Hand-over after the customer visit

The customer rents out complete packing cells to food packers, a season at a time. They need a ceiling-mounted delta picking robot with a fourth axis that turns the goods, and a suction gripper, to move cartons from belt to belt. Their units are trucked, hung, run for two shifts by strangers and taken down again. They would take 100 a year.

**Work**
- 3 kg payload, 1,100 mm working diameter.
- 50 picks a minute with 3 kg, each 300 mm across and 50 mm up.
- Closed, flat carton tops, 220 x 250 to 250 x 300 mm, turned by up to 180° and set down within 1 mm.
- Dry halls, 5 to 40 °C, dusty; wiped down, never hosed. Nothing may drip on the goods.

**Their frames, which stay**
- Three pads, 120° apart, each with two M16 threads 68 mm apart, centred 388 mm from the middle. A 400 mm opening between them lets the cabinet's cables down, which end in M23 and M12 plugs.
- Vacuum, 0.7 bar below atmosphere, arrives beside each pad on a G1/8 male end.
- The belt lies 1,400 mm below the pads. The gripper must reach it and rise 120 mm clear.
- Other grippers are to ISO 9409-1-31.5-4-M5.

**Handling**
- At most 110 kg with gripper, for their stacker. The housing must stay within a 1,250 mm circle to pass the frame's posts.
- The arms must stay up when power fails. One person must be able to free a jammed arm from below without drive power (ISO 10218-1) and without opening covers.
- A hand's push of 150 N on the gripper must do no harm.
- Their crew changes worn arm joints on site in 30 minutes, with hand tools.

**Money and maker**
The works cost should stay under 9,000 euros, without cabinet. We are a machine and sheet-metal shop. There is no budget for moulds or press dies, and two fitters build each robot.

**Design reasoning**

## What a 3 kg carton asks of the motion

Fifty picks a minute leave 1.2 s for each. At 25 m/s², 50 mm up or down takes 2√(0.05/25) = 0.09 s and 300 mm across takes 2√(0.3/25) = 0.22 s. One way is 0.40 s, there and back 0.80 s, which leaves 0.4 s to grip and let go. I design for 25 m/s².

The moving mass is about 6.6 kg: carton 3, platform 1.2, gripper 1.1, and half of the forearms and the turning shaft.

## Arms long enough for the far rim

The shoulders lie on a 200 mm radius and the platform's balls on 50. The upper arms are 350 mm and the forearms 850. The platform works 630 to 880 mm below the shoulders. At the far lower rim an arm must span √(700² + 880²) = 1,125 mm. A 750 mm forearm would reach only 1,100. With 850 the arm stands at 96° below level, inside its range of -40° to 97°.

The hangers put the pads 295 mm above the shoulders, and the cups' lips hang 308 mm under the platform's balls. On the belt the platform is therefore at 1,400 - 295 - 308 = 797 mm, and it can rise 167 mm.

## Drives sized at the rim

The rim at the bottom is the hard place. Straight under one arm, the other two forearm pairs have only 0.19 of their length sideways. A sideways 6.6 × 25 = 165 N becomes 165/(2 × 0.19) = 430 N in each pair. It acts on a lever of 0.60 × 350 = 210 mm, so the arm needs about 90 N m.

A 1 kW servo of 3.2 N m on a 20:1 planetary reducer gives 60 N m rated and 180 peak, at 900°/s. Reducer, motor, brake and encoder lie in line and end about 450 mm from the centre. That is well inside the housing, so folding the drive with a belt would only add a wear part. Strain wave gears would have less play, but standard planetary reducers suit the cost aim. Their 3 arcmin are 0.31 mm at the elbow and 0.31 × 0.60/0.19 = 1.0 mm of lost motion at that rim, or half a millimetre either way.

The reducer's own bearings carry the arm. The skewed forearms push 430 × 0.56 = 240 N sideways at 350 mm, an 84 N m twist on two bearings 22 mm apart, or 3.8 kN each before the hub's overhang is added. The supplier must confirm that.

The upper arm is a carbon tube, 40 x 2.5. At 180 N m its stress at the hub's mouth is 180,000 × 275/350/2,600 = 54 MPa.

A finger on each shoulder cam meets a polyurethane pad half a degree beyond either end of the range, then a steel collar. The pads guard arms and covers: each should take 30 J in 6 mm, against 26 J from an arm at its permitted speed. A trial stop has to confirm it.

## Turning the carton from above

A motor and reducer on the platform would put about 2 kg there, two thirds of the carton, and their cable would flex at every pick. I put a 400 W servo with a 10:1 reducer upright in the head, and take the turn down through two cardan joints and a telescopic ball spline.

The largest carton and the gripper have about 0.043 kg m². At 10 N m, 180° takes 2√(π × 0.043/10) = 0.23 s, inside the 0.40 s of travel.

With the upper cardan in the shoulder plane, the shaft would tilt by atan(550/602) = 42°, close to the joint's 45°. Raised by 50 mm it tilts by 40°. The work space then asks for 652 to 1,057 mm between the cardans, and the shaft gives 624 to 1,080.

## Dry joints that come apart by hand

A forearm skews by up to asin(550/850) = 40°. Common rod ends allow about 15°, so I use open cups with acetal liners on 20 mm stainless balls. They run without grease over the goods.

Two springs at each end of a pair pull the cups on, each with (110.6 - 87.6) × 5.58 = 128 N. At full skew 2 × 128 × cos 40° = 196 N still press square to the rod. With the gripper's tilting moment I estimate 550 N along a rod. The resultant then lies atan(550/196) = 70° from the cup's pole, and the liner reaches to 87°. The ball's 8 mm neck sees 550 × 16/50 = 176 MPa. Hardened 420 steel endures about 500 in fatigue, which leaves room for the blunt corner at the neck's foot.

The springs hook on 30 mm from the balls and so bow the rods. High-modulus carbon, 16 x 2, bows by about 1.5 mm; aluminium of that size would bow nearly three times as much.

## A base the stacker can lift

The base holds three drive seats, the fourth drive and the hanger lugs in one true piece. Milled from solid, it would start as a 740 x 293 mm disc of 340 kg. Welded in steel of the same thicknesses, its estimated 23 kg would become 67 and the robot 125 to 135. So it is sand cast in A356, with 1.2° of draft and every wall hanging from one 14 mm deck. The pattern's cost is spread over 100 a year, but with no budget for moulds the foundry's price needs approval first. Three bored holes in the deck locate it for milling.

The hangers are laser-cut S235 plate, welded. Hubs, crossheads, cup holders and platform are turned or milled from 6061, the upper arms and forearms bonded in jigs.

## Covers without moulds

Formed plastic shells would need moulds. Each of the three lobes is a tub and a hood in 2 mm 5052 sheet, laser cut, rolled and welded, so every surface curves one way only. Orange ABS panels, bent hot, hide most of the seam and line up the halves. A sintered nylon lip rounds the edge of the central well, where the shaft may lean.

## Gripper and vacuum

Eight 50 mm cups stand at the corners of a 140 x 170 mm rectangle and midway between them. They cover 190 x 220 mm and so fit the smallest carton. Each holds 66 N. Four at the corners would do for a straight move: sideways, friction of 0.5 gives 0.5 × (4 × 66 - 29) = 117 N against 3 × 25 = 75 N. But spread over the full 0.40 s, the 180° turn adds 7 N to each cup's 19, against 29. That is a factor of 1.1, where the trade takes 2 for goods that are swung and turned, so a carton could be thrown. Of eight cups each takes 75/8 = 9.4 N, and the turn adds up to 4.5. That makes 14 N against 0.5 × (66 - 4) = 31, a factor of 2.2, for 0.2 kg more moving mass.

Hoses of 8 mm run from the hangers down each arm to a ring under the platform. There two shaft seals pass the vacuum into the turning spindle, which ends in the ISO flange.

## Cables that stay still

All four motors are fixed, so no electric cable flexes. Their cables end at M23 and M12 sockets on a plate in the frame's opening. Spring-closed brakes hold the arms. Three buttons on the nose of one lobe each open one of them from the 24 V supply. In the well's roof they would need shorter leads, but as the platform sinks, the shaft could crush the arm that reaches up to them.

In a power cut someone caught by an arm would stay caught, so the cabinet gets a 24 V battery of 3.4 Ah behind the buttons. The three brakes draw 3 × 0.4 = 1.2 A, and half the battery's charge holds them open for 1.7/1.2 = 1.4 hours.

## Building and mending

Fourth drive, arm drives and arms go into the base first, then wiring, telescopic shaft, covers and hangers. Platform and forearms follow, and the gripper last. A gauge pin sets each axis' zero.

On site the springs unhook, a rod pair lifts off its balls, and an M5 screw pushes out a worn liner. The spindle draws out downward with its bearings.

## Against the brief

**Met by calculation:** 1,100 mm; carton sizes; grip on 3 kg through the 180° turn; current for the brake buttons, in a power cut from the cabinet's battery; belt reached, with 167 mm of lift; housing 1,095 mm across; pads, cable opening, G1/8 and ISO flange as given. Mass is estimated at 81 kg, and adding up the pieces gives 92, against 110.

**To be tested:** 50 picks a minute, since the drives are held to 450°/s in the last 15° of an arm's range; setting down within 1 mm, once the turn's play and wind-up at the carton's corners, 195 mm out, are added to the arms' half millimetre; the brakes' hold; whether one person below can hold a button and move the freed arm against its reducer and motor; the life of the arm reducers' bearings; the ball joints' life over two shifts in dust; heat under closed covers at 40 °C; dust and wiping at the openings round the shoulder hubs; the 30-minute joint change; trucking, for which platform and gripper still need a transport lock; ISO 10218-1 as a whole. The 150 N push at the cups gives 150 × 176/440 = 60 MPa at the stem's cross holes, or about 150 with their notch effect, against a yield of 275, but the whole path to the balls needs a test. So does dripping: the ball joints are dry, but the spline is greased, behind a wiper in an upward-facing tube with a vent at its foot, and so are the cardans' needle bearings and the seals under the platform.

**Not costed:** 9,000 euros. Standard servos and planetary reducers, the sand casting and the sheet covers serve it, but quotes and the two fitters' hours must be added up before release.

**Still open:** The shaft winds up by about 2.4° at 10 N m. No arm stop can guard it, so the controller must keep the platform in its work space; buffers and lip catch only a slow drop, the lip not even that where the shaft leans into a slot, and after a runaway shaft and cardans are renewed. The ball joints won't part reliably in a crash, and the drives' torque limit can't hold back the motors' momentum, so the reducers need a check after one. The controller's watch on the axes must be proved as a safety function, and the customer must be asked whether strangers can be trusted with these repairs and checks.

**To the buyer:** The model that follows ends at the cabinet's sockets, so the battery behind the brake buttons isn't in it. The robot mustn't run without that battery, because people could be hurt.

design.py (build123d, millimetres) builds the pieces and their assembly, and ends with product, the parts list, where each made piece names the folder of its shop programs. Its other words: bodies: what moves as one, the first standing still; joins: how the copies of a body hold; joints: a tree, each at 0 in the pose drawn; loops: pins that close a linkage; couples: gears, screws, belts and cables; springs: their two ends; order: each copy with the way it comes from, and how far; show: about six seconds of the product at work; stands: false if it is held, hung or bolted down; mounted: what a wall, door or bench holds; yearly: how many are made in a year; spec: the ratings, loads, sizes and flows of such a product; drives: what moves each axis; tools: tool points with their payload; unit: two parts of one bought reducer or screw; harnesses: wires and cables with their ends, holds and runs, cut to length. Part 1 of 4:

FILE: design.py
"""Ceiling-mounted four-axis delta picking robot: 1,100 mm working diameter, 3 kg payload."""

import functools
import math

from build123d import *


# ---------------------------------------------------------------- axes and links
# Heights count from the shoulder plane. In an arm's frame x runs outward and y along the shoulder axis,
# toward its drive; in a lobe's frame x runs along the lobe.
ARM_AZIMUTHS = (330, 90, 210)
LOBE_TURN = 60  # from an arm to the lobe that holds its drive
SHOULDER_R = 200
UPPER_ARM = 350
FOREARM = 850
PLATFORM_R = 50
BALL_SPAN = 100
BALL_DROP = 8  # of the elbow balls under the tube's axis
ARM_ANGLE = -4  # from level, positive downward
ARM_RANGE = (-40, 97)
ARM_RATIO = 20
TOOL_RATIO = 10
TOOL_YAW = 150
UPPER_CARDAN_Z = 50
LOWER_CARDAN_UP = 28  # above the platform's balls
ELBOW_R = SHOULDER_R + UPPER_ARM * math.cos(math.radians(ARM_ANGLE))
ELBOW_Z = -UPPER_ARM * math.sin(math.radians(ARM_ANGLE))
PLATFORM_Z = ELBOW_Z - math.sqrt(FOREARM**2 - (ELBOW_R - PLATFORM_R) ** 2)
TUBE_RISE = math.degrees(math.asin(BALL_DROP / UPPER_ARM))
ELBOW_X = math.sqrt(UPPER_ARM**2 - BALL_DROP**2)

# ---------------------------------------------------------------- threads and fits
G18 = 9.73  # G1/8 to ISO 228
PITCH = {3: 0.5, 4: 0.7, 5: 0.8, 6: 1, 8: 1.25, 16: 2, G18: 0.907}
TAP_DRILL = {3: 2.5, 4: 3.3, 5: 4.2, 6: 5, 8: 6.8, 16: 14, G18: 8.8}
CLEAR = {3: 3.4, 4: 4.5, 5: 5.5, 6: 6.6, 16: 17.5}
CAP_HEAD = {3: (5.5, 2.5), 4: (7, 3), 5: (8.5, 4), 6: (10, 5), 16: (24, 14)}  # ISO 4762: head, key
COUNTERBORE = {4: 8, 5: 10, 6: 11}
BOND = 0.2  # glue gap, on the diameter
SLIP = 0.04  # play of a pilot, off the shaft
DOWEL_PRESS = 0.03  # by which a pressed dowel's hole is smaller
STRETCH = 0.3  # by which a polyurethane ring's bore is smaller
LEAD = 0.5  # lead-in chamfer
ZERO_PIN = 4  # a gauge pin in two reamed holes sets each axis' encoder
# Screws and ball studs go in with medium thread locker, G1/8 threads with sealant; earth screw and earth nut go on dry.

# ---------------------------------------------------------------- covers
SHEET = 2
BEND_R = 2
WELD_GAP = 0.13
WAIST_R = 288  # from the centre to the hollow of each side
SIDE_R = 840
SLOT = 74
WELL_R = 145
WELL_BLEND, WELL_CUT, WELL_LAP, WELL_SKIN = 16, 13, 8, 1.5  # the lip round the well: its radius, how far the sheets end short of the corner, and its lap over them
NOSE_X = 530
BROW_X = 350
BROW_R = 60
CHIN_R = 130
BOTTOM_Z = -95
SEAM_Z = 62
SEAM_GAP = 1
NOSE_Z = 117
TOP_Z = 205
HUB_NOTCH = 86  # in the slot wall, for the shoulder hub
RIM_Z, RIM_T, RIM_W = 58, 3, 34  # stiffening rim inside the tub
RIM_GAP = (265, -25)  # the rim is open behind this corner, where the drive passes
COVER_POSTS = ((315, -149), (315, 149), (160, 0))
HOOD_SCREWS = ((222, -146), (222, 146), (312, -110), (312, 110))
PANEL_T = 1.5
PANEL_EDGE = 41  # from the middle of the slot
PANEL_OUTLINE = ((100, -35), (485, -35), (485, 93), (340, 162), (100, 162))
PANEL_RADII = (85, 14, 110)
UNDER_Z, UNDER_R, UNDER_HOLE, UNDER_SCREW_R = 66, WELL_R - 3, 36, 116  # panel that roofs the well, and drops out through it
BUTTONS = ((-75, 88), (-48, 88), (-21, 88))  # brake release, across the second lobe's nose, where the shaft cannot crush the arm that reaches for them
STUD_L = 12  # press-in studs M5

# ---------------------------------------------------------------- base
DRAFT, CAST_FILLET = 1.2, 3
DECK_Z = TOP_Z - SHEET
DECK_T = 14
DECK_EDGE = ((276, 35), (302, 212))
LUG_X, LUG_W, LUG_T, LUG_FACE = 332, 70, 25, 40
LUG_BOLTS = ((310, -19), (310, 19))  # tightened to 120 N m
LUG_WASHER = (17, 30, 3)  # ISO 7089, 300 HV
SEAT_Y = 97  # face for the reducer's flange
SEAT_TOP = 92
WALL_Y, WALL_T, WALL_W, WALL_Z, WALL_CORNER = 87, 26, 136, -90, 30  # drive wall, at its foot
IDLE_Y, CROSS_X, SKIRT_T = -47, 122, 9  # the two walls that box in a slot
RIB_T, RIB_Z, GUSSET_Y, GUSSET_Z = 9, 112, 170, 176
BARREL_D, BARREL_BORE, BARREL_Z = 138, 104, 102  # round the fourth drive
REGISTER_D, REGISTER_DEPTH, REGISTER_PLAY = 110, 5, 0.16
MOUNT_PCD = 124
BOSS_D, BOSS_Z = 24, DECK_Z - LUG_T  # milled level with the lugs
CABLE_WINDOW = (110, 48, 84)  # place along the lobe, width, length
DECK_WINDOW = (243, 94, 130)
DATUM_AT, DATUM_D = (312, 55), 12  # a bored hole in each lobe locates the casting for milling
EARTH_AT = (95, 22)  # in the frame of the third arm
EARTH_LUG_T = 1

# ---------------------------------------------------------------- hangers
HANGER_RIB = ((302, 0), (346, 0), (420, 60), (355, 60))
HANGER_RIB_T, HANGER_RIB_PITCH, HANGER_WELD = 10, 68, 7  # between the fillets 44 stay flat, for a washer of 30 and a socket of 36
FOOT_X, FOOT_W, FOOT_T = (294, 354), 2 * (HANGER_RIB_PITCH + HANGER_WELD) + HANGER_RIB_T, 20
HOSE_PORT = (336, -94)
PAD_X, PAD_T = (348, 428), 12
PAD_BOLTS = [(sum(PAD_X) / 2, way * HANGER_RIB_PITCH / 2) for way in (-1, 1)]  # M16, into the cell's frame, shimmed level

# ---------------------------------------------------------------- arm drive
FLANGE_Y = 68  # the reducer's output face
OUTPUT_D, OUTPUT_BORE, OUTPUT_PCD = 80, 40, 63  # ISO 9409-1-63, M6
PILOT_D, REDUCER_PCD, REDUCER_FLANGE_D, REDUCER_FLANGE_T = 110, 135, 145, 8
REDUCER_L = 112
OUTPUT_BEARINGS = (16, 38)
ADAPTER_D, ADAPTER_T, ADAPTER_BORE, ADAPTER_SPIGOT, ADAPTER_PCD = 106, 22, 52, 68, 88
ADAPTER_SEAT = 14  # under the screw heads
ACCESS_D, PLUG_SEAT = 10, (14, 5.5)  # for the key of the clamp screw, and the spot face of its plug
ARM_MOTOR = dict(side=80, pilot=70, pcd=90, screw=6, shaft=19, reach=35, length=120, rotor=44, journal=20, bearing=(42, 12))
TOOL_MOTOR = dict(side=60, pilot=50, pcd=70, screw=5, shaft=14, reach=30, length=72, rotor=30, journal=15, bearing=(28, 7))
MOTOR_FLANGE_T = 8
BRAKE_L, ENCODER_L = 36, 26
ARM_CLAMP = dict(d=46, z=120, length=14, offset=15.5, screw=5)
TOOL_CLAMP = dict(d=36, z=60, length=12, offset=12, screw=4)
CLAMP_SEAT = 5
SOCKET_UP = 13  # of a motor's sockets above its side
POWER_AT, TOOL_POWER_AT = 102, 54
# A stop pad takes 30 J in 6 mm: a bare arm at 900 degrees a second (24 J), or one with platform and 3 kg at 450 (26 J), to which the drives
# are held in the last 15 degrees of the range. Then the finger lands on the pin's collar, with the upper arm still 6 mm clear of the hanger.
STOP_R, STOP_ANGLES = 72, (93, -93)
STOP_PAD_D, STOP_PAD_L = 40, 20  # polyurethane, 95 Shore A
STOP_SHANK, STOP_NECK, STOP_COLLAR, STOP_HEAD = 20, 16, (28, 6), (21, 2.5)
STOP_OVERRUN = 0.5  # degrees from each end of the range to its pad
CAM_T, FINGER_W, FINGER_L, FINGER_ROOT = 25, 30, 82, 8
FINGER_ANGLE = sum(STOP_ANGLES) / 2 + sum(ARM_RANGE) / 2 - TUBE_RISE
FINGER_SEAT = (STOP_ANGLES[0] - STOP_ANGLES[1] + ARM_RANGE[0] - ARM_RANGE[1]) / 2 - STOP_OVERRUN  # degrees from the finger's middle
ZERO_R, ZERO_ANGLE = 76, -32  # at this angle of an arm, the others lowered, the gauge pin passes from the slot through the finger into the wall

# ---------------------------------------------------------------- upper arm
ARM_D, ARM_BORE = 40, 35
HUB_D, HUB_HALF, HUB_WEB, HUB_POCKET = 80, 25, 9, 44
HUB_FACE = FLANGE_Y - CAM_T
HUB_SPIGOT, DOWEL_DEPTH = CAM_T + 6, 9
NOSE_D, SOCKET_X = 48, (30, 75)
HEAD_D, HEAD_BACK, HEAD_FRONT, HEAD_ROUND, HEAD_SPIGOT, HEAD_HOLLOW = 44, 48, 16, 14, 36, (25, 27)
HEAD_TAPER = (16, 22)
FLAT_BACK = HEAD_TAPER[1]  # the ball studs' seats run back this far, so that a spanner's head clears their shoulders
SPRING_NOTCH, SPRING_NOTCH_FLOOR, SPRING_NOTCH_R = (11, 45), 3, 5  # under the arm, where the inner spring lies when the elbow folds
ARM_PIN_BACK = HEAD_BACK + HEAD_SPIGOT / 2  # behind the elbow balls

# ---------------------------------------------------------------- ball joints and forearms
BALL_D, NECK_D, STUD_REACH, STUD_THREAD, COLLAR_D, COLLAR_AF, COLLAR_L = 20, 8, 36, 13, 18, 16, 7  # tightened to 10 N m
STUD_SEAT = BALL_SPAN / 2 - STUD_REACH
ROD_D, ROD_BORE = 16, 12
CUP_D, CUP_FACE, CUP_FLAT, CUP_NECK = 32, 0.5, 21, 22
HOLDER_L, HOLDER_SPIGOT = 44, 36
LINER_D, LINER_H, LINER_ROUND, LINER_PRESS, LINER_PLAY = 23, 11, 5, 0.08, 0.08  # the ball keeps the liner seated
SPRING_AT, SPRING_OUT = 30, 16  # close to the balls, so that the springs bow a rod by only 1.5 mm
SPRING_D, SPRING_WIRE, SPRING_COILS = 15, 2.4, 26
SPRING_PIN, BUSH_BORE, BUSH_PLAY, BUSH_FLOAT = 5, 4, 0.08, 0.1  # a bush turns on each end of the pin
BUSH_D, BUSH_L, BUSH_GROOVE, BUSH_GROOVE_W = 10, 10, 8.2, 2.5  # the round groove holds a hook square to the pin, so that the spring keeps the rod from rolling
CLIP_GROOVE, CLIP_GROOVE_W, CLIP_D, CLIP_T, CLIP_MOUTH, CLIP_LAND = 3.2, 0.65, 7, 0.6, 2.7, 1.5  # DIN 6799
SPRING_L = BALL_SPAN + BUSH_GROOVE + SPRING_WIRE  # from wire to wire of its hooks, which slip over two bushes into their grooves
SPRING_HOOK = SPRING_D - 1.5 * SPRING_WIRE
SPRING_FREE = (SPRING_COILS + 1) * SPRING_WIRE + 2 * SPRING_HOOK  # 5.6 N/mm: 128 N as fitted, and two springs to a joint

# ---------------------------------------------------------------- fourth axis
MOUNT_T = 10
TOOL_REDUCER_D, TOOL_REDUCER_L, TOOL_PILOT, TOOL_PCD = 60, 71, 40, 52
CARDAN_D = 28  # DIN 808, with slit clamp hubs
EAR_GAP, EAR_W, EAR_ROOT, TRUNNION_D = 19, 11, 15, 7
KEYED_D, KEY, KEY_DEPTH = 14, (5, 18), 3  # DIN 6885 A
REDUCER_SHAFT_L, REDUCER_KEY_L, REDUCER_KEY_Z = 35, 25, -20
SPLINE_D, SPLINE_L, SPLINE_THREAD = 12, 548, 15  # from buffer to buffer the cardans lie 624 to 1,080 apart; the work space asks 652 to 1,057
OUTER_HUB = dict(bore=KEYED_D, end=38, z=26.5, offset=8.5)  # from the cardan's centre; z and offset place the pinch screw
INNER_HUB = dict(bore=SPLINE_D, end=30, z=22.5, offset=7.5)
SHAFT_END = 16  # from a cardan's centre to the shaft in its hub
PINCH_SEAT, NOTCH_D = 6, 5.2  # each pinch screw lies in a notch of its shaft, which therefore cannot be drawn out
BUSHING_D, BUSHING_L, GREASE_GAP, WIPER_T = 21, 35, 6, 4
BUSHING_KEY, KEY_PLAY, NIPPLE_D = (15, 3), 0.05, 5
SHAFT_D, SHAFT_BORE, SHAFT_L = 24, 20, 556
PLUG_COLLAR, PLUG_SPIGOT, PLUG_FILLET = 3, 12, 0.8
DISC_T, DISC_WASHER = 4, (6.4, 17, 3)  # DIN 7349
BUFFER_D, BUFFER_L = 17.5, 12  # polyurethane, 95 Shore A: two end the stroke outward, one inward
CROSS_PIN = 3
BUSHING_DEPTH = WIPER_T + GREASE_GAP + BUSHING_L  # of its lower end, from the tube's mouth
NIPPLE_DEPTH = WIPER_T + GREASE_GAP / 2
SHAFT_Z = PLATFORM_Z + LOWER_CARDAN_UP + INNER_HUB["end"] + PLUG_COLLAR
SPLINE_Z = UPPER_CARDAN_Z - SHAFT_END - SPLINE_L

# ---------------------------------------------------------------- platform, from the plane of its balls
PLATFORM_T, PLATFORM_HUB, PLATFORM_BORE, SPOKE_END, SPOKE_FILLET = 20, 60, 36, 61, 9
BEARING, LIP_D = (17, 35, 10), 30  # 7003, a pair back to back, preloaded by the nut
BEARING_Z, NUT_T = -64, 8.6
SWIVEL_T, SWIVEL_PCD, SWIVEL_FLAT, SWIVEL_SPIGOT, SWIVEL_WAIST, SWIVEL_FOOT_T = 24, 49, 28, 2, 43, 9
PORT_Z, PORT_THREAD = -PLATFORM_T / 2 - SWIVEL_T / 2, 9
JOURNAL_D, SEAL_D, SEAL_T, GALLERY_D, GALLERY_W = 15, 24, 5, 20, 12  # shaft seals to DIN 3760 A
CAP_T, CAP_BORE, CAP_GAP = 5, 22, 0.5  # the cap bears on the outer rings, and stands off the swivel ring by this gap
SPINDLE_NECK = 21
TOOL_FLANGE_D, TOOL_FLANGE_T, TOOL_FLANGE_PCD, TOOL_RECESS, TOOL_DOWEL = 40, 9, 31.5, 20, 5  # ISO 9409-1-31.5-4-M5
TOOL_FACE_Z = -82
AIR_BORE, AIR_CROSS = 8, 5

# ---------------------------------------------------------------- suction tool, from the tool flange
STEM_L, STEM_D, STEM_UPPER_D, STEM_FLANGE_T = 198, 20, 22, 6
MANIFOLD_Z, MANIFOLD_W, MANIFOLD_H, MANIFOLD_GALLERY = -51, 48, 26, (28, 12)
STEM_FOOT_D, STEM_FOOT_HUB, STEM_FOOT_H, STEM_FOOT_T, STEM_FOOT_FLOOR, STEM_FOOT_PCD = 54, 28, 26, 8, 4, 42
TOOL_PLATE = (190, 220, 3)
TOOL_PLATE_Z = -STEM_L - STEM_FOOT_FLOOR
CUP_PITCH = (140, 170)
CUP_SOCKET_D, CUP_SOCKET_L = 16, 14
SUCTION_D, SUCTION_H = 50, 21
ELBOW_UP, ELBOW_OUT, FITTING_H = 13, 21, 21  # push-in fittings

# ---------------------------------------------------------------- connector housing
POST_AF, POST_THREAD = 13, 14
PLATE_POST_L, PLATE_POST_R = 90, 146
PLATE_Z, PLATE_T, PLATE_R = DECK_Z + PLATE_POST_L, 4, 156
SHROUD_R, SHROUD_OPENING, SHROUD_SCREW, GASKET_T, GASKET_SQUEEZED = 160, 135, 4, 2, 1.6
SHROUD_H = PLATE_POST_L + PLATE_T + GASKET_SQUEEZED  # the drum lands on the deck, and so sets the squeeze
POWER_SOCKET, ENCODER_SOCKET = (108, -22), (108, 20)
BRAKE_SOCKET = (70, 0)
BOARD_X, BOARD_SIZE, BOARD_HOLES, BOARD_HOLE_D, BOARD_UP = 100, (70, 104, 1.6), (60, 94), 3.2, 8
CELL_X, CELL_PEG, CELL_PEG_D = 22.5, (6, 23.2), 2.6  # holder for an AA cell

# ---------------------------------------------------------------- cables and hoses
ARM_AMPS, TOOL_AMPS, BRAKE_AMPS, ENCODER_AMPS = 5.8, 2.6, 0.4, 0.15
TIE_REACH, TIE_H, TIE_FOOT = 12, 6, 2  # a tie mount's bridge, from its screw
LOBE_TIES = ((324, 22), (186, 28), (318, -28), (186, -28))  # under the deck: two for encoder and brake, two for the motor cable
BUTTON_TIES = ((324, -48), (186, -48))  # in the second lobe only
DECK_TIES = ((136, 180), (122, 354), (104, 192))  # on the deck: radius and azimuth
BRAKE_LEADS = (195, 205, 275)  # from the tie under the deck
CELL_LEADS = (85, 130, 170, 95)  # from the end of an encoder cable's jacket
STRIPPED, TOOL_JACKET_END = 30, (92, 0, 258)  # where the encoder cables' jackets end
BUTTON_BRANCH_X = 449
HOSE_D, CUP_HOSE_D = 8, 6
CUP_HOSES = (140, 140, 140, 140, 118, 108, 118, 108)  # lengths, in the order of the cups
HOSE_TIES, ARM_TIE = (160, 305, 450, 595, 740), 292  # down a forearm, and out along an upper arm
HOSE_CURL = ((385, -80, -5), (490, -90, -100), (600, -90, -125), (650, -80, -80), (580, -66, -45))
HOSE_U = ((335, -95, 20), (345, -85, -75), (385, -50, -30))
HOSE_ELBOW = ((545, -25, 70), (595, -35, 25), (550, -45, -45))

UP = (Align.CENTER, Align.CENTER, Align.MIN)
DOWN = (Align.CENTER, Align.CENTER, Align.MAX)


# ================================================================ shared features
def circle_points(diameter, count, start=0.0):
    """The places of a bolt circle."""
    turns = [math.radians(start + 360 * k / count) for k in range(count)]
    return [(diameter / 2 * math.cos(t), diameter / 2 * math.sin(t)) for t in turns]


def thirds(points, start=0):
    """The points, repeated every 120 degrees."""
    return [tuple(Vector(*p).rotate(Axis.Z, start + turn))[:2] for turn in (0, 120, 240) for p in points]


def half_section(points):
    """A turned outline through (diameter, z); a third number is the radius of the arc that ends there."""
    with BuildSketch(Plane.XZ) as section:
        with BuildLine():
            for a, b in zip(points, [*points[1:], points[0]]):
                ends = (a[0] / 2, a[1]), (b[0] / 2, b[1])
                RadiusArc(*ends, b[2]) if len(b) > 2 else Line(*ends)
        make_face()
    return section.sketch


def hole(diameter, depth):
    """A flat-ended hole down from each current location."""
    Cylinder(diameter / 2, depth, align=DOWN, mode=Mode.SUBTRACT)


def tapped(size, depth):
    """A blind thread, drilled three pitches deeper."""
    hole(size, depth)
    hole(TAP_DRILL[size], depth + 3 * PITCH[size])


def facing(point, way):
    """A place whose z points that way."""
    return Plane(point, z_dir=way).location


def clamp_place(clamp, out):
    """On the axis of a clamp hub's screw, so far out from the slit."""
    return Pos(clamp["offset"], -out, clamp["z"]) * Rot(90, 0, 0)


def nearest(sketch, x, y):
    return sketch.vertices().sort_by_distance((x, y, 0))[0]


REDUCER_HOLES = circle_points(REDUCER_PCD, 8, 22.5)
DOWEL_HOLE, *HUB_HOLES = circle_points(OUTPUT_PCD, 8)
ADAPTER_HOLES = circle_points(ADAPTER_PCD, 4)
ARM_MOTOR_HOLES = circle_points(ARM_MOTOR["pcd"], 4, 45)
TOOL_MOTOR_HOLES = circle_points(TOOL_MOTOR["pcd"], 4, 45)
TOOL_REDUCER_HOLES = circle_points(TOOL_PCD, 4, 45)
MOUNT_HOLES = circle_points(MOUNT_PCD, 6, 30)
SWIVEL_HOLES = circle_points(SWIVEL_PCD, 6, 30)
CAP_HOLES = circle_points(SWIVEL_PCD, 3, 60)
TOOL_HOLES = circle_points(TOOL_FLANGE_PCD, 4, 45)
STEM_FOOT_HOLES = circle_points(STEM_FOOT_PCD, 4, 45)
SHROUD_HOLES = circle_points(2 * PLATE_POST_R, 6, 30)
PLATE_POSTS = circle_points(2 * PLATE_POST_R, 3)
UNDER_HOLES = circle_points(2 * UNDER_SCREW_R, 3)
STOPS = [circle_points(2 * STOP_R, 1, angle)[0] for angle in STOP_ANGLES]
FINGER_ZERO = circle_points(2 * ZERO_R, 1, -FINGER_ANGLE)[0]
WALL_ZERO = circle_points(2 * ZERO_R, 1, ZERO_ANGLE - TUBE_RISE - FINGER_ANGLE)[0]
DATUM_HOLES = thirds([DATUM_AT], LOBE_TURN)
CORNERS = ((1, 1), (-1, 1), (-1, -1), (1, -1))
CUPS = [(i * CUP_PITCH[0] / 2, j * CUP_PITCH[1] / 2) for i, j in (*CORNERS, (0, 1), (-1, 0), (0, -1), (1, 0))]
BOARD_POSTS = [(i * BOARD_HOLES[0] / 2, j * BOARD_HOLES[1] / 2) for i, j in CORNERS]
BOARD_TAPS = thirds([(BOARD_X + x, y) for x, y in BOARD_POSTS])[4:8]
EARTH_TAP = thirds([EARTH_AT])[2]
TIE_TAPS = thirds(LOBE_TIES, LOBE_TURN) + thirds(BUTTON_TIES, LOBE_TURN)[2:4] + [circle_points(2 * radius, 1, azimuth - ARM_AZIMUTHS[0])[0] for radius, azimuth in DECK_TIES]
DECK_TAPS = [*thirds(HOOD_SCREWS, LOBE_TURN), *PLATE_POSTS, *TIE_TAPS, EARTH_TAP]
POWER_SOCKETS = [*thirds([POWER_SOCKET], LOBE_TURN), POWER_SOCKET]
ENCODER_SOCKETS = [*thirds([ENCODER_SOCKET], LOBE_TURN), ENCODER_SOCKET]
BRAKE_SOCKET_AT = thirds([BRAKE_SOCKET])[1]


# ================================================================ the skin, and the covers cut from it
SIDE_CENTRE = circle_points(2 * (WAIST_R + SIDE_R), 1, LOBE_TURN)[0]
SLOT_START, SLOT_FOOT = (math.sqrt(radius**2 - (SLOT / 2) ** 2) for radius in (WELL_R, WELL_R + WELL_CUT))


def lobe_plan(inset=0.0, slot=None, well=WELL_R, corner=0.0):
    """A lobe from above, between two slots and two hollow sides, drawn in by inset."""
    apex = (SLOT / 2 + (inset if slot is None else slot)) / math.sin(math.radians(LOBE_TURN))
    wide = circle_points(2 * NOSE_X, 1, LOBE_TURN)[0]
    with BuildSketch() as plan:
        Polygon((apex, 0), (apex + wide[0], -wide[1]), (NOSE_X + 20, -wide[1]), (NOSE_X + 20, wide[1]), (apex + wide[0], wide[1]), align=None)
        with Locations(SIDE_CENTRE, (SIDE_CENTRE[0], -SIDE_CENTRE[1])):
            Circle(SIDE_R + inset, mode=Mode.SUBTRACT)
        if corner:
            across = plan.vertices().sort_by(Axis.Y)
            fillet([across[0], across[-1]], corner)
        if well:
            Circle(well, mode=Mode.SUBTRACT)
    return plan.sketch


def lobe_profile(inset=0.0):
    """A lobe from the side: flat top, sloping brow, upright nose and a chin that rolls into the underside."""
    slope = math.atan2(TOP_Z - NOSE_Z, NOSE_X - BROW_X)
    chin = (NOSE_X - inset, BOTTOM_Z + inset)
    nose = (NOSE_X - inset, NOSE_Z - inset * math.tan(math.pi / 4 - slope / 2))
    brow = (BROW_X - inset * math.tan(slope / 2), TOP_Z - inset)
    with BuildSketch(Plane.XZ) as profile:
        Polygon((0, chin[1]), chin, nose, brow, (0, brow[1]), align=None)
        for corner, radius in ((chin, CHIN_R), (nose, BEND_R + SHEET), (brow, BROW_R)):
            fillet(nearest(profile, *corner), radius - inset)
    return profile.sketch


def make_tub_wrap():
    with BuildPart() as wrap:
        extrude(lobe_profile() - lobe_profile(SHEET), amount=WAIST_R, both=True)
        extrude(lobe_plan(SHEET + WELD_GAP, well=WELL_R + WELL_CUT, corner=BEND_R + 1), amount=TOP_Z + 1, both=True, mode=Mode.INTERSECT)
        split(bisect_by=Plane.XY.offset(SEAM_Z), keep=Keep.BOTTOM)
    return wrap.part


@functools.cache
def make_idle_tub_side():
    """Hollow side and slot wall in one sheet."""
    wall = lobe_plan(well=0, corner=BEND_R + SHEET) - lobe_plan(SHEET, well=0, corner=BEND_R)
    along_slot = Vector(1, 0, 0).rotate(Axis.Z, LOBE_TURN)
    with BuildPart() as side:
        extrude(wall, amount=TOP_Z, both=True)
        extrude(lobe_profile(), amount=-WAIST_R, mode=Mode.INTERSECT)
        split(bisect_by=Plane.XY.offset(SEAM_Z), keep=Keep.BOTTOM)
        split(bisect_by=Plane(along_slot * SLOT_START, z_dir=along_slot))
        split(bisect_by=Plane(along_slot * SLOT_FOOT + (0, 0, BOTTOM_Z), z_dir=along_slot * WELL_CUT + (0, 0, SLOT_FOOT - SLOT_START)))
    return side.part


def make_drive_tub_side():
    with BuildPart() as side:
        mirror(make_idle_tub_side(), Plane.XZ)
        with BuildSketch(Plane.XZ.rotated((0, 0, -LOBE_TURN))):
            SlotCenterPoint((SHOULDER_R, SEAM_Z), (SHOULDER_R, 0), HUB_NOTCH)
        extrude(amount=-SLOT, mode=Mode.SUBTRACT)
    return side.part


WELL_HALF = LOBE_TURN - math.degrees(math.asin((SLOT / 2 + SHEET) / WELL_R))


def make_well_wall():
    with BuildPart() as wall:
        with BuildSketch(Plane.XZ.rotated((0, 0, -WELL_HALF))):
            with Locations((WELL_R, BOTTOM_Z + WELL_CUT)):
                Rectangle(SHEET, SEAM_Z - BOTTOM_Z - WELL_CUT, align=Align.MIN)
        revolve(axis=Axis.Z, revolution_arc=2 * WELL_HALF)
    return wall.part


def make_well_lip():
    """Blends the well into the underside. The shaft tilts by 40 degrees at work; at 44.5, short of its cardans' 45, it leans on this nylon and on no sheet's edge."""
    r, z, reach = WELL_R - BOND / 2, BOTTOM_Z - BOND / 2, WELL_CUT + WELL_LAP
    corner = (r - WELL_SKIN, z - WELL_SKIN)
    plan = lobe_plan(well=0)
    with BuildPart() as lip:
        with BuildSketch(Plane.XZ) as section:
            Polygon(corner, (r + reach, corner[1]), (r + reach, z), (r + WELL_CUT, z), (r, z + WELL_CUT), (r, z + reach), (corner[0], z + reach), align=None)
            fillet(nearest(section, *corner), WELL_BLEND)
        revolve(axis=Axis.Z)
        extrude(plan, amount=TOP_Z, both=True, mode=Mode.INTERSECT)
    return lip.part


def make_tub_rim():
    edge = SHEET + WELD_GAP
    outer = split(lobe_plan(edge, well=WELL_R + edge, corner=5), Plane.YZ.offset(NOSE_X - edge), Keep.BOTTOM)
    inner = split(lobe_plan(edge + RIM_W, well=WELL_R + edge + RIM_W, corner=10), Plane.YZ.offset(NOSE_X - edge - RIM_W), Keep.BOTTOM)
    with BuildPart() as rim:
        with BuildSketch():
            add(outer)
            add(inner, mode=Mode.SUBTRACT)
            with Locations(RIM_GAP):
                Rectangle(WAIST_R, WAIST_R, align=Align.MAX, mode=Mode.SUBTRACT)
            with Locations(*COVER_POSTS):
                Circle(5 / 2, mode=Mode.SUBTRACT)  # for the press-in studs
        extrude(amount=RIM_T)
    return rim.part


def make_hood_top():
    with BuildPart() as top:
        extrude(lobe_profile() - lobe_profile(SHEET), amount=WAIST_R, both=True)
        extrude(lobe_plan(SHEET + WELD_GAP, slot=0, well=SHROUD_R + 2), amount=TOP_Z + 1, mode=Mode.INTERSECT)
        split(bisect_by=Plane.XY.offset(SEAM_Z + SEAM_GAP))
        with Locations(*[(x, y, TOP_Z) for x, y in HOOD_SCREWS]):
            hole(CLEAR[6], SHEET)
    return top.part


def make_button_hood_top():
    """The second lobe's, with the brake buttons in its nose."""
    hood = make_hood_top()
    with BuildPart() as top:
        add(hood)
        with Locations(*[Pos(NOSE_X, y, z) * Rot(0, 90, 0) for y, z in BUTTONS]):
            hole(16.2, SHEET)
    return top.part


@functools.cache
def make_idle_hood_side():
    off_slot = Vector(0, -1, 0).rotate(Axis.Z, LOBE_TURN)
    with BuildPart() as side:
        with BuildSketch(Plane.XY.offset(SEAM_Z + SEAM_GAP)):
            with Locations(SIDE_CENTRE):
                Circle(SIDE_R + SHEET)
                Circle(SIDE_R, mode=Mode.SUBTRACT)
        extrude(amount=TOP_Z)
        extrude(lobe_profile(), amount=-WAIST_R, mode=Mode.INTERSECT)
        split(bisect_by=Plane(off_slot * SLOT / 2, z_dir=off_slot))
    return side.part


def make_drive_hood_side():
    with BuildPart() as side:
        mirror(make_idle_hood_side(), Plane.XZ)
    return side.part


def panel_profile():
    with BuildSketch(Plane.XZ) as profile:
        Polygon(*PANEL_OUTLINE, align=None)
        for corner, radius in zip(PANEL_OUTLINE[1:], PANEL_RADII):
            fillet(nearest(profile, *corner), radius)
    return profile.sketch


@functools.cache
def make_idle_side_panel():
    """Bonded to the hood, it laps over the tub: it covers the seam and holds the two in line."""
    off_slot = Vector(0, -1, 0).rotate(Axis.Z, LOBE_TURN)
    with BuildPart() as panel:
        with BuildSketch():
            with Locations(SIDE_CENTRE):
                Circle(SIDE_R - BOND / 2)
                Circle(SIDE_R - BOND / 2 - PANEL_T, mode=Mode.SUBTRACT)
        extrude(amount=TOP_Z, both=True)
        extrude(panel_profile(), amount=-WAIST_R, mode=Mode.INTERSECT)
        split(bisect_by=Plane(off_slot * PANEL_EDGE, z_dir=off_slot))
    return panel.part


def make_drive_side_panel():
    with BuildPart() as panel:
        mirror(make_idle_side_panel(), Plane.XZ)
    return panel.part


def make_underside_panel():
    with BuildPart() as panel:
        with BuildSketch():
            Circle(UNDER_R)
            Circle(UNDER_HOLE / 2, mode=Mode.SUBTRACT)
            with Locations(*UNDER_HOLES):
                Circle(CLEAR[5] / 2, mode=Mode.SUBTRACT)
        extrude(amount=SHEET)
    return panel.part


POST_L = BOSS_Z - RIM_Z


def make_cover_post():
    """A spanner tightens it on a stud of the tub's rim."""
    with BuildPart() as post:
        with BuildSketch():
            RegularPolygon(POST_AF / 2, 6, major_radius=False)
        extrude(amount=POST_L)
        with Locations(Pos(0, 0, POST_L), Rot(180, 0, 0)):
            tapped(5, POST_THREAD)
    return post.part


# ================================================================ base and hangers
def deck_plan():
    near, far = DECK_EDGE
    corners = thirds([(far[0], -far[1]), (near[0], -near[1]), (LUG_X, -LUG_W / 2), (LUG_X, LUG_W / 2), near, far])
    with BuildSketch() as plan:
        Polygon(*corners, align=None)
        fillet(plan.vertices(), 8)
    return plan.sketch


def hanging(plan, foot):
    """A wall or boss under the deck, of that plan at its foot; its draft widens it upward."""
    with BuildPart(mode=Mode.PRIVATE) as wall:
        extrude(Pos(0, 0, foot) * plan, amount=DECK_Z - DECK_T / 2 - foot, dir=(0, 0, 1), taper=-DRAFT)
    return wall.part


def wall_plan(x, y, length, width, radius):
    with BuildSketch(mode=Mode.PRIVATE) as plan:
        with Locations((x, y)):
            Circle(radius) if length == width else RectangleRounded(length, width, radius)
    return plan.sketch


def skirt_plan():
    """The walls that box in a slot: along its idle side, and across its end into the drive wall."""
    half = SKIRT_T / 2
    corners = [(DECK_EDGE[0][0] - 12, IDLE_Y - half, 4), (DECK_EDGE[0][0] - 12, IDLE_Y + half, 4), (CROSS_X + half, IDLE_Y + half, 8), (CROSS_X + half, WALL_Y - 30, 20),
               (CROSS_X + 32, WALL_Y - 2, 1), (CROSS_X - half, WALL_Y - 2, 4), (CROSS_X - half, IDLE_Y - half, 12)]
    with BuildSketch(mode=Mode.PRIVATE) as plan:
        Polygon(*[corner[:2] for corner in corners], align=None)
        for x, y, radius in corners:
            fillet(nearest(plan, x, y), radius)
    return plan.sketch


def base_sector(stock):
    """What hangs under a third of the deck: drive wall, slot walls, ribs, lug and bosses."""
    drive_wall = hanging(wall_plan(SHOULDER_R, WALL_Y, WALL_W, WALL_T, 6), WALL_Z)
    for way in (-1, 1):
        drive_wall = split(drive_wall, Plane((SHOULDER_R + way * (WALL_W / 2 - WALL_CORNER), 0, WALL_Z), z_dir=(-way, 0, 1)))
    gusset = hanging(wall_plan(SHOULDER_R, (WALL_Y + GUSSET_Y) / 2, RIB_T, GUSSET_Y - WALL_Y, 4), RIB_Z)
    gusset = split(gusset, Plane((0, SEAT_Y, RIB_Z), z_dir=(0, RIB_Z - GUSSET_Z, GUSSET_Y - SEAT_Y)))
    lug = hanging(wall_plan(LUG_X - 71, 0, 140, LUG_W - 2, 8), DECK_Z - LUG_T - stock)
    lug = split(lug, Plane((LUG_X - LUG_FACE, 0, DECK_Z - LUG_T), z_dir=(1, 0, 5)))
    walls = [
        hanging(skirt_plan(), UNDER_Z + 2),
        hanging(wall_plan((BARREL_D / 2 + CROSS_X) / 2 - 4, 0, CROSS_X - BARREL_D / 2 + 8, RIB_T, 4), RIB_Z),
        hanging(wall_plan(UNDER_SCREW_R, 0, 20, 20, 10), UNDER_Z - stock),
        *[hanging(wall_plan(x, y, BOSS_D, BOSS_D, BOSS_D / 2), BOSS_Z - stock) for x, y in thirds(COVER_POSTS, LOBE_TURN)[:3]],
    ]
    with BuildPart() as sector:
        add([drive_wall, gusset, lug, *walls])
    return sector.part


def inside_corners(part):
    """The edges at which two faces meet in a hollow corner."""
    sides = {}
    for face in part.faces():
        for edge in face.edges():
            sides.setdefault(edge, []).append(face.normal_at(edge @ 0.5))
    return [edge for edge, normals in sides.items() if len(normals) == 2 and normals[0].cross(normals[1]).dot(edge % 0.5) < -0.1]


def is_root(point):
    """Where a wall, rib or boss grows from the deck."""
    on_lug = any(x > SHOULDER_R and abs(y) < LUG_W / 2 for x, y in thirds([tuple(point)]))
    return abs(point.Z - DECK_Z + DECK_T) < 0.1 and not on_lug


def base_casting(stock=0):
    """The base before its holes, with stock on the faces that are milled."""
    sector, plan = base_sector(stock), deck_plan()
    barrel = hanging(wall_plan(0, 0, BARREL_D, BARREL_D, BARREL_D / 2), BARREL_Z - stock)
    with BuildPart() as base:
        with BuildSketch(Plane.XY.offset(DECK_Z + stock)):
            add(plan)
        extrude(amount=DECK_T + stock, dir=(0, 0, -1), taper=DRAFT)
        with PolarLocations(0, 3):
            add(sector)
        add(barrel)
        fillet([edge for edge in inside_corners(base.part) if abs((edge % 0.5).Z) > 0.9], CAST_FILLET + 1)
        fillet([edge for edge in inside_corners(base.part) if is_root(edge @ 0.5)], CAST_FILLET)
        with BuildSketch(Plane.XY.offset(BARREL_Z - 5)):
            Circle(BARREL_BORE / 2)
        extrude(amount=DECK_Z - BARREL_Z + 10, taper=DRAFT, mode=Mode.SUBTRACT)
        with BuildSketch(Plane.XY.offset(DECK_Z - DECK_T - 1)):
            with PolarLocations(CABLE_WINDOW[0], 3, LOBE_TURN):
                RectangleRounded(*CABLE_WINDOW[1:], 20)
            with PolarLocations(DECK_WINDOW[0], 3, LOBE_TURN):
                RectangleRounded(*DECK_WINDOW[1:], 25)
        extrude(amount=DECK_T + 6, taper=2, mode=Mode.SUBTRACT)
    return base.part


BOARD_THREAD, SEAT_THREAD, MOUNT_THREAD, POST_SINK = 7, 14, 14, 6


def make_base():
    casting = base_casting()
    with BuildPart() as base:
        add(casting)
        with Locations(*[Rot(0, 0, turn) * Pos(SHOULDER_R, SEAT_Y, 0) * Rot(-90, 0, 0) for turn in (0, 120, 240)]):  # the three drive seats
            Box(WALL_W + 40, 2 * SEAT_TOP, 10, align=UP, mode=Mode.SUBTRACT)
            hole(PILOT_D, 30)
            Cone(PILOT_D / 2, PILOT_D / 2 + 1, 1, align=DOWN, mode=Mode.SUBTRACT)
            with Locations(*REDUCER_HOLES):
                hole(5, SEAT_THREAD)
                hole(TAP_DRILL[5], 30)
            with Locations(*[(x, -z) for x, z in STOPS]):
                hole(STOP_SHANK - DOWEL_PRESS, 30)
            with Locations(WALL_ZERO):
                hole(ZERO_PIN, 30)
        with Locations((0, 0, DECK_Z)):
            with Locations(*thirds(LUG_BOLTS)):
                hole(CLEAR[16], LUG_T)
            with Locations(*thirds(COVER_POSTS, LOBE_TURN)):
                hole(CLEAR[5], DECK_Z - BOSS_Z)
                hole(COUNTERBORE[5], POST_SINK)
            with Locations(*DATUM_HOLES):
                hole(DATUM_D, DECK_T)
            with Locations(*DECK_TAPS):
                hole(5, DECK_T)
            with Locations(*BOARD_TAPS):
                tapped(3, BOARD_THREAD)
        with Locations(Pos(0, 0, BARREL_Z) * Rot(180, 0, 0)):
            hole(REGISTER_D, REGISTER_DEPTH)
            with Locations(*MOUNT_HOLES):
                tapped(6, MOUNT_THREAD)
        with Locations(Pos(0, 0, UNDER_Z) * Rot(180, 0, 0)):
            with Locations(*UNDER_HOLES):
                tapped(5, MOUNT_THREAD)
    return base.part


def hanger_foot_plan():
    with BuildSketch() as plan:
        with Locations((sum(FOOT_X) / 2, 0)):
            Rectangle(FOOT_X[1] - FOOT_X[0], FOOT_W)
        with Locations(HOSE_PORT):
            Rectangle(2 * (FOOT_X[1] - HOSE_PORT[0]), 30)  # ear for the vacuum port
        fillet(plan.vertices(), 5)
    return plan.sketch


def make_hanger_foot():
    with BuildPart() as foot:
        extrude(hanger_foot_plan(), amount=FOOT_T)
        with Locations(*[(x, y, FOOT_T) for x, y in LUG_BOLTS]):
            hole(16, FOOT_T)
        with Locations((*HOSE_PORT, FOOT_T)):
            hole(G18, FOOT_T)
    return foot.part


def make_hanger_rib():
    with BuildPart() as rib:
        with BuildSketch():
            Polygon(*HANGER_RIB, align=None)
        extrude(amount=HANGER_RIB_T)
    return rib.part


def make_hanger_pad():
    with BuildPart() as pad:
        with BuildSketch():
            with Locations((sum(PAD_X) / 2, 0)):
                RectangleRounded(PAD_X[1] - PAD_X[0], FOOT_W, 5)
            with Locations(*PAD_BOLTS):
                Circle(CLEAR[16] / 2, mode=Mode.SUBTRACT)
        extrude(amount=PAD_T)
    return pad.part


# ================================================================ drives
def ring(bore, outside, width):
    with BuildPart() as part:
        with BuildSketch():
            Circle(outside / 2)
            Circle(bore / 2, mode=Mode.SUBTRACT)
        extrude(amount=width)
    return part.part


def make_arm_reducer_housing():
    """Two-stage planetary reducer of size 110; z runs from its output face toward the motor."""
    seat, back = SEAT_Y - FLANGE_Y, SEAT_Y - FLANGE_Y + REDUCER_FLANGE_T
    outside = [(100, 7), (PILOT_D - 2, 7), (PILOT_D - SLIP, 8), (PILOT_D - SLIP, seat), (REDUCER_FLANGE_D, seat), (REDUCER_FLANGE_D, back),
               (120, back), (120, 72), (100, 78), (100, REDUCER_L)]
    inside = [(ADAPTER_SPIGOT, REDUCER_L), (ADAPTER_SPIGOT, REDUCER_L - 5), (30.1, REDUCER_L - 5), (30.1, 94), (72, 94), (72, 70), (92, 70), (92, 48), (100, 48)]
    with BuildPart() as housing:
        revolve(half_section(outside + inside), Axis.Z)
        with Locations(*[(x, y, back) for x, y in REDUCER_HOLES]):
            hole(CLEAR[5], REDUCER_FLANGE_T)
        with Locations(*[(x, y, REDUCER_L) for x, y in ADAPTER_HOLES]):
            hole(5, 14)
    return housing.part


def make_arm_reducer_output():
    """Output flange and second planet carrier."""
    with BuildPart() as output:
        Cylinder(OUTPUT_D / 2, 69, align=UP)
        with Locations(Rot(180, 0, 0)):
            hole(OUTPUT_BORE, 12)
            with Locations(*HUB_HOLES):
                hole(6, 13)
            with Locations(DOWEL_HOLE):
                hole(6, 7)
        with Locations((0, 0, 69)):
            hole(22, 20)
    return output.part


def make_output_seal():
    """Radial lip seal 80 x 100 x 7."""
    with BuildPart() as seal:
        revolve(half_section([(100.7, 0), (100.7, 7), (97, 7), (97, 1.5), (86, 1.5), (82.5, 6), (OUTPUT_D - 0.6, 5), (83, 0)]), Axis.Z)
    return seal.part


def clamp_hub(shaft_outline, clamp, motor, motor_z):
    """A reducer's sun shaft, with the slit collar that grips the motor shaft."""
    with BuildPart() as hub:
        revolve(half_section(shaft_outline), Axis.Z)
        with Locations((0, 0, clamp["z"])):
            Cylinder(clamp["d"] / 2, clamp["length"])
            Box(clamp["d"], 1.5, clamp["length"], align=(Align.MIN, Align.CENTER, Align.CENTER), mode=Mode.SUBTRACT)
        with Locations((0, 0, motor_z)):
            hole(motor["shaft"], motor["reach"] + 2)
        with Locations(facing((clamp["offset"], -clamp["d"] / 2, clamp["z"]), (0, -1, 0))):
            hole(CAP_HEAD[clamp["screw"]][0] + 0.5, clamp["d"] / 2 - CLAMP_SEAT)
            hole(CLEAR[clamp["screw"]], clamp["d"] / 2)
            hole(clamp["screw"], clamp["d"])
    return hub.part


def make_arm_reducer_input():
    return clamp_hub([(0, 50), (20, 50), (20, 92), (30, 92), (30, ARM_CLAMP["z"]), (0, ARM_CLAMP["z"])], ARM_CLAMP, ARM_MOTOR, REDUCER_L + ADAPTER_T)


ADAPTER_OUTSIDE = [(ADAPTER_D - 2, ADAPTER_T), (ADAPTER_D, ADAPTER_T - 1), (ADAPTER_D, 1), (ADAPTER_D - 2, 0),
                   (ADAPTER_SPIGOT - SLIP, 0), (ADAPTER_SPIGOT - SLIP, -3.5), (ADAPTER_SPIGOT - 1, -4)]
ADAPTER_INSIDE = [(75.2, ADAPTER_T), (75.2, ADAPTER_T - 1.6), (ARM_MOTOR["pilot"], ADAPTER_T - 1.6), (ARM_MOTOR["pilot"], ADAPTER_T - 5),
                  (ADAPTER_BORE, ADAPTER_T - 5), (ADAPTER_BORE, -4)]  # O-ring gland, motor pilot, room for the clamp hub


def make_motor_adapter():
    with BuildPart() as adapter:
        revolve(half_section(ADAPTER_OUTSIDE + ADAPTER_INSIDE[::-1]), Axis.Z)
        with Locations(*[(x, y, ADAPTER_T) for x, y in ADAPTER_HOLES]):
            hole(CLEAR[5], ADAPTER_T)
            hole(COUNTERBORE[5], ADAPTER_T - ADAPTER_SEAT)
        with Locations(*[(x, y, ADAPTER_T) for x, y in ARM_MOTOR_HOLES]):
            hole(6, ADAPTER_T)
        with Locations(facing((ARM_CLAMP["offset"], -ADAPTER_D / 2, ARM_CLAMP["z"] - REDUCER_L), (0, -1, 0))):
            hole(ACCESS_D, ADAPTER_D / 2)
            hole(*PLUG_SEAT)
    return adapter.part


def motor_section(motor):
    """A servo's square body, its corners cut back for the flange screws."""
    across = motor["pcd"] - CAP_HEAD[motor["screw"]][0] - 2
    with BuildSketch() as section:
        Rectangle(motor["side"], motor["side"])
        Rectangle(across, across, rotation=45, mode=Mode.INTERSECT)
    return section.sketch


def motor_stator(motor, socket_at, socket_d):
    """Flange, wound stator and end shield; the sockets stand on its -y side."""
    outside, width = motor["bearing"]
    with BuildPart() as stator:
        with BuildSketch():
            RectangleRounded(motor["side"], motor["side"], 5)
            with Locations(*circle_points(motor["pcd"], 4, 45)):
                Circle(CLEAR[motor["screw"]] / 2, mode=Mode.SUBTRACT)
        extrude(amount=MOTOR_FLANGE_T)
        extrude(motor_section(motor), amount=motor["length"])
        Cylinder((motor["pilot"] - SLIP) / 2, 3, align=DOWN)
        with Locations(facing((0, -motor["side"] / 2, socket_at), (0, -1, 0))):
            Cylinder(socket_d / 2, SOCKET_UP, align=UP)
        bore = [(0, -3), (motor["journal"] + 1, -3), (motor["journal"] + 1, 2), (outside, 2), (outside, 2 + width), (motor["rotor"] + 1, 2 + width),
                (motor["rotor"] + 1, motor["length"] - width), (outside, motor["length"] - width), (outside, motor["length"]), (0, motor["length"])]
        revolve(half_section(bore), Axis.Z, mode=Mode.SUBTRACT)
    return stator.part


def motor_rotor(motor, tail):
    width, length = motor["bearing"][1], motor["length"]
    outline = [(0, -motor["reach"]), (motor["shaft"] - 1, -motor["reach"]), (motor["shaft"], LEAD - motor["reach"]), (motor["shaft"], -3), (motor["journal"], -3),
               (motor["journal"], width + 6), (motor["rotor"], width + 6), (motor["rotor"], length - width - 4), (motor["journal"], length - width - 4),
               (motor["journal"], length), (10, length), (10, length + tail), (0, length + tail)]
    with BuildPart() as rotor:
        revolve(half_section(outline), Axis.Z)
        if tail > BRAKE_L:
            with Locations((0, 0, length + 5)):
                Cylinder(28, 4, align=UP)  # brake disc
    return rotor.part


def make_arm_motor_brake():
    """Closed by springs, opened by 24 V."""
    with BuildPart() as brake:
        extrude(motor_section(ARM_MOTOR), amount=BRAKE_L)
        revolve(half_section([(0, 0), (30, 0), (30, 4.8), (58, 4.8), (58, 9.2), (16, 9.2), (16, BRAKE_L), (0, BRAKE_L)]), Axis.Z, mode=Mode.SUBTRACT)
        with Locations(facing((0, -ARM_MOTOR["side"] / 2, BRAKE_L / 2), (0, -1, 0))):
            Cylinder(5, SOCKET_UP, align=UP)
    return brake.part


def motor_encoder(motor):
    """Multi-turn absolute encoder in its cap."""
    with BuildPart() as encoder:
        extrude(motor_section(motor), amount=ENCODER_L)
        chamfer(encoder.faces().sort_by(Axis.Z)[-1].edges(), 3)
        revolve(half_section([(0, 0), (24, 0), (24, 3), (10.2, 3), (10.2, 16), (0, 16)]), Axis.Z, mode=Mode.SUBTRACT)
        with Locations(facing((0, -motor["side"] / 2, ENCODER_L / 2), (0, -1, 0))):
            Cylinder(7, SOCKET_UP, align=UP)
    return encoder.part


def make_tool_reducer_housing():
    """One-stage planetary reducer of size 60, with its motor flange."""
    outside = [(17.1, -3), (TOOL_PILOT - SLIP, -3), (TOOL_PILOT - SLIP, 0), (TOOL_REDUCER_D, 0), (TOOL_REDUCER_D, TOOL_REDUCER_L)]
    inside = [(TOOL_MOTOR["pilot"], TOOL_REDUCER_L), (TOOL_MOTOR["pilot"], TOOL_REDUCER_L - 4), (40, TOOL_REDUCER_L - 4), (40, 52), (22.1, 52), (22.1, 38), (46, 38), (46, 16), (17.1, 16)]
    with BuildPart() as housing:
        with BuildSketch(Plane.XY.offset(TOOL_REDUCER_L)):
            RectangleRounded(TOOL_REDUCER_D + 2, TOOL_REDUCER_D + 2, 5)
            Circle(TOOL_REDUCER_D / 2 - 2, mode=Mode.SUBTRACT)
        extrude(amount=-22)
        revolve(half_section(outside + inside), Axis.Z)
        with Locations(*[(x, y, TOOL_REDUCER_L) for x, y in TOOL_MOTOR_HOLES]):
            hole(5, 12)
        with Locations(*[facing((x, y, 0), (0, 0, -1)) for x, y in TOOL_REDUCER_HOLES]):
            hole(5, 12)
        with Locations(facing((TOOL_CLAMP["offset"], -TOOL_REDUCER_D, TOOL_CLAMP["z"]), (0, -1, 0))):
            hole(ACCESS_D, TOOL_REDUCER_D)
    return housing.part


def feather_key(length, width=KEY[0], floor=KEYED_D / 2 - KEY_DEPTH):
    """A square key to DIN 6885 A, or its seat, on the +x side of a shaft along z."""
    with BuildPart(mode=Mode.PRIVATE) as key:
        with BuildSketch(Plane.YZ.offset(floor)):
            SlotOverall(length, width, rotation=90)
        extrude(amount=width)
    return key.part


def make_tool_reducer_output():
    tip, seat = -REDUCER_SHAFT_L, feather_key(REDUCER_KEY_L)
    with BuildPart() as output:
        revolve(half_section([(0, tip), (KEYED_D - 1, tip), (KEYED_D - SLIP, tip + LEAD), (KEYED_D - SLIP, -5), (17, -5), (17, 16.1), (44, 16.1), (44, 36), (10, 36), (10, 22), (0, 22)]), Axis.Z)
        with Locations((0, 0, REDUCER_KEY_Z)):
            add(seat, mode=Mode.SUBTRACT)
        with Locations((0, -OUTER_HUB["offset"], UPPER_CARDAN_Z + OUTER_HUB["z"] - BARREL_Z)):
            Cylinder(NOTCH_D / 2, KEYED_D, rotation=(0, 90, 0), mode=Mode.SUBTRACT)
    return output.part


def make_tool_reducer_input():
    return clamp_hub([(0, 23), (8, 23), (8, 37), (22, 37), (22, TOOL_CLAMP["z"]), (0, TOOL_CLAMP["z"])], TOOL_CLAMP, TOOL_MOTOR, TOOL_REDUCER_L)

MOUNT_OUTSIDE = [(REGISTER_D - 1, 4), (REGISTER_D - REGISTER_PLAY, 4 - LEAD), (REGISTER_D - REGISTER_PLAY, 0), (BARREL_D - 1, 0), (BARREL_D, -LEAD), (BARREL_D, LEAD - MOUNT_T), (BARREL_D - 1, -MOUNT_T)]
MOUNT_INSIDE = [(REGISTER_D - 12, 4), (REGISTER_D - 12, 0), (TOOL_PILOT + 1, 0), (TOOL_PILOT, -LEAD), (TOOL_PILOT, -MOUNT_T)]


def make_tool_drive_mount():
    with BuildPart() as mount:
        revolve(half_section(MOUNT_OUTSIDE + MOUNT_INSIDE[::-1]), Axis.Z)
        with Locations(*MOUNT_HOLES):
            hole(CLEAR[6], MOUNT_T)
        with Locations(*TOOL_REDUCER_HOLES):
            hole(CLEAR[5], MOUNT_T)
    return mount.part


def make_access_plug():
    with BuildPart() as plug:
        Cylinder(6.5, 1.5, align=UP)
        Cylinder(ACCESS_D / 2 + 0.2, 5, align=DOWN)
    return plug.part


STOP_PAD_OUTSIDE = [(STOP_PAD_D - 2, STOP_PAD_L), (STOP_PAD_D, STOP_PAD_L - 1), (STOP_PAD_D, 0)]
STOP_PAD_INSIDE = [(STOP_NECK + 2, STOP_PAD_L), (STOP_NECK - STRETCH, STOP_PAD_L - 1.5), (STOP_NECK - STRETCH, 0)]


def make_stop_pad():
    """Pushed over its pin's head on a cone; it then lies captive between head and collar."""
    with BuildPart() as pad:
        revolve(half_section(STOP_PAD_OUTSIDE + STOP_PAD_INSIDE[::-1]), Axis.Z)
    return pad.part


STOP_COLLAR_END, STOP_PIN_END = STOP_PAD_L + STOP_COLLAR[1], SEAT_Y - HUB_FACE - LEAD
STOP_PIN_HEAD = [(STOP_NECK + 1, -STOP_HEAD[1]), (STOP_HEAD[0], -1), (STOP_HEAD[0], 0)]
STOP_PIN_SHANK = [(STOP_SHANK - 1, STOP_PIN_END), (STOP_SHANK, STOP_PIN_END - 1), (STOP_SHANK, STOP_COLLAR_END), (STOP_COLLAR[0], STOP_COLLAR_END), (STOP_COLLAR[0], STOP_PAD_L)]


def make_stop_pin():
    """Pressed into the drive wall from the slot, to just under the reducer's seat."""
    with BuildPart() as pin:
        revolve(half_section([(0, -STOP_HEAD[1]), *STOP_PIN_HEAD, (STOP_NECK, 0), (STOP_NECK, STOP_PAD_L), *STOP_PIN_SHANK[::-1], (0, STOP_PIN_END)]), Axis.Z)
    return pin.part


def stop_cam_plan():
    with BuildSketch() as plan:
        Circle(HUB_D / 2)
        Rectangle(FINGER_L, FINGER_W, rotation=-FINGER_ANGLE, align=(Align.MIN, Align.CENTER))
        fillet(plan.vertices().sort_by_distance((*FINGER_ZERO, 0))[2:4], FINGER_ROOT)
        with Locations(*[circle_points(2 * STOP_R, 1, way * FINGER_SEAT - FINGER_ANGLE)[0] for way in (-1, 1)]):
            Circle(STOP_PAD_D / 2, mode=Mode.SUBTRACT)
    return plan.sketch


def make_stop_cam():
    """Clamped between hub and output flange, on the hub's spigot and dowel; the hollows of its finger bed on the stop pads."""
    with BuildPart() as cam:
        extrude(stop_cam_plan(), amount=CAM_T)
        with Locations((0, 0, CAM_T)):
            hole(OUTPUT_BORE, CAM_T)
            with Locations(*HUB_HOLES):
                hole(CLEAR[6], CAM_T)
            with Locations(DOWEL_HOLE):
                hole(6, CAM_T)
            with Locations(FINGER_ZERO):
                hole(ZERO_PIN, CAM_T)
    return cam.part


# ================================================================ upper arm
def hub_plan():
    """The drum, drawn out to the flat from which the tube's socket rises."""
    corner = (HUB_D / 2, HUB_HALF)
    tangent = circle_points(HUB_D, 1, 2 * math.degrees(math.atan2(corner[1], corner[0])))[0]
    with BuildSketch() as plan:
        with BuildLine():
            Polyline((tangent[0], -tangent[1]), (corner[0] + 1, -corner[1]), (corner[0] + 1, corner[1]), tangent)
            ThreePointArc(tangent, (-HUB_D / 2, 0), (tangent[0], -tangent[1]))
        make_face()
    return plan.sketch


def make_shoulder_hub():
    """z is the shoulder axis, toward the reducer; the tube leaves along x."""
    with BuildPart() as hub:
        extrude(hub_plan(), amount=HUB_HALF, both=True)
        with Locations((0, 0, HUB_HALF)):
            Cylinder(HUB_D / 2 - 1, HUB_FACE - HUB_HALF, align=UP)
        Cylinder((OUTPUT_BORE - SLIP) / 2, HUB_FACE + HUB_SPIGOT, align=UP)
        chamfer(hub.faces().sort_by(Axis.Z)[-1].edges(), LEAD)
        with Locations(facing((SOCKET_X[1], 0, 0), (1, 0, 0))):
            Cylinder(NOSE_D / 2, SOCKET_X[1] - HUB_D / 2, align=DOWN)
            hole(ARM_D + BOND, SOCKET_X[1] - SOCKET_X[0])
            Cone((ARM_D + BOND) / 2, (ARM_D + BOND) / 2 + 1, 1, align=DOWN, mode=Mode.SUBTRACT)
        with Locations(Pos(0, 0, -HUB_HALF) * Rot(180, 0, 0)):
            hole(HUB_POCKET, HUB_HALF + HUB_FACE - HUB_WEB)
            with Locations(*HUB_HOLES):
                hole(COUNTERBORE[6], HUB_HALF + HUB_FACE - HUB_WEB)
                hole(CLEAR[6], HUB_HALF + HUB_FACE)
        with Locations((*DOWEL_HOLE, HUB_FACE)):
            hole(6 - DOWEL_PRESS, DOWEL_DEPTH)
            hole(5.8, DOWEL_DEPTH + 2)
    return hub.part


ARM_TUBE_L = ELBOW_X - HEAD_BACK - SOCKET_X[0]


def make_upper_arm_tube():
    with BuildPart() as tube:
        Cylinder(ARM_D / 2, ARM_TUBE_L, align=UP)
        Cylinder(ARM_BORE / 2, ARM_TUBE_L, align=UP, mode=Mode.SUBTRACT)
        with Locations((0, 0, ELBOW_X - ARM_PIN_BACK - SOCKET_X[0])):
            Cylinder(2, ARM_D, rotation=(90, 0, 0), mode=Mode.SUBTRACT)
    return tube.part


CROSSHEAD_OUTLINE = [(0, HEAD_FRONT), (HEAD_D - 2 * HEAD_ROUND, HEAD_FRONT), (HEAD_D, HEAD_FRONT - HEAD_ROUND, HEAD_ROUND), (HEAD_D, -HEAD_TAPER[0]), (ARM_D, -HEAD_TAPER[1]), (ARM_D, -HEAD_BACK),
                     (ARM_BORE - BOND, -HEAD_BACK), (ARM_BORE - BOND, 1 - HEAD_BACK - HEAD_SPIGOT), (ARM_BORE - BOND - 2, -HEAD_BACK - HEAD_SPIGOT), (0, -HEAD_BACK - HEAD_SPIGOT)]
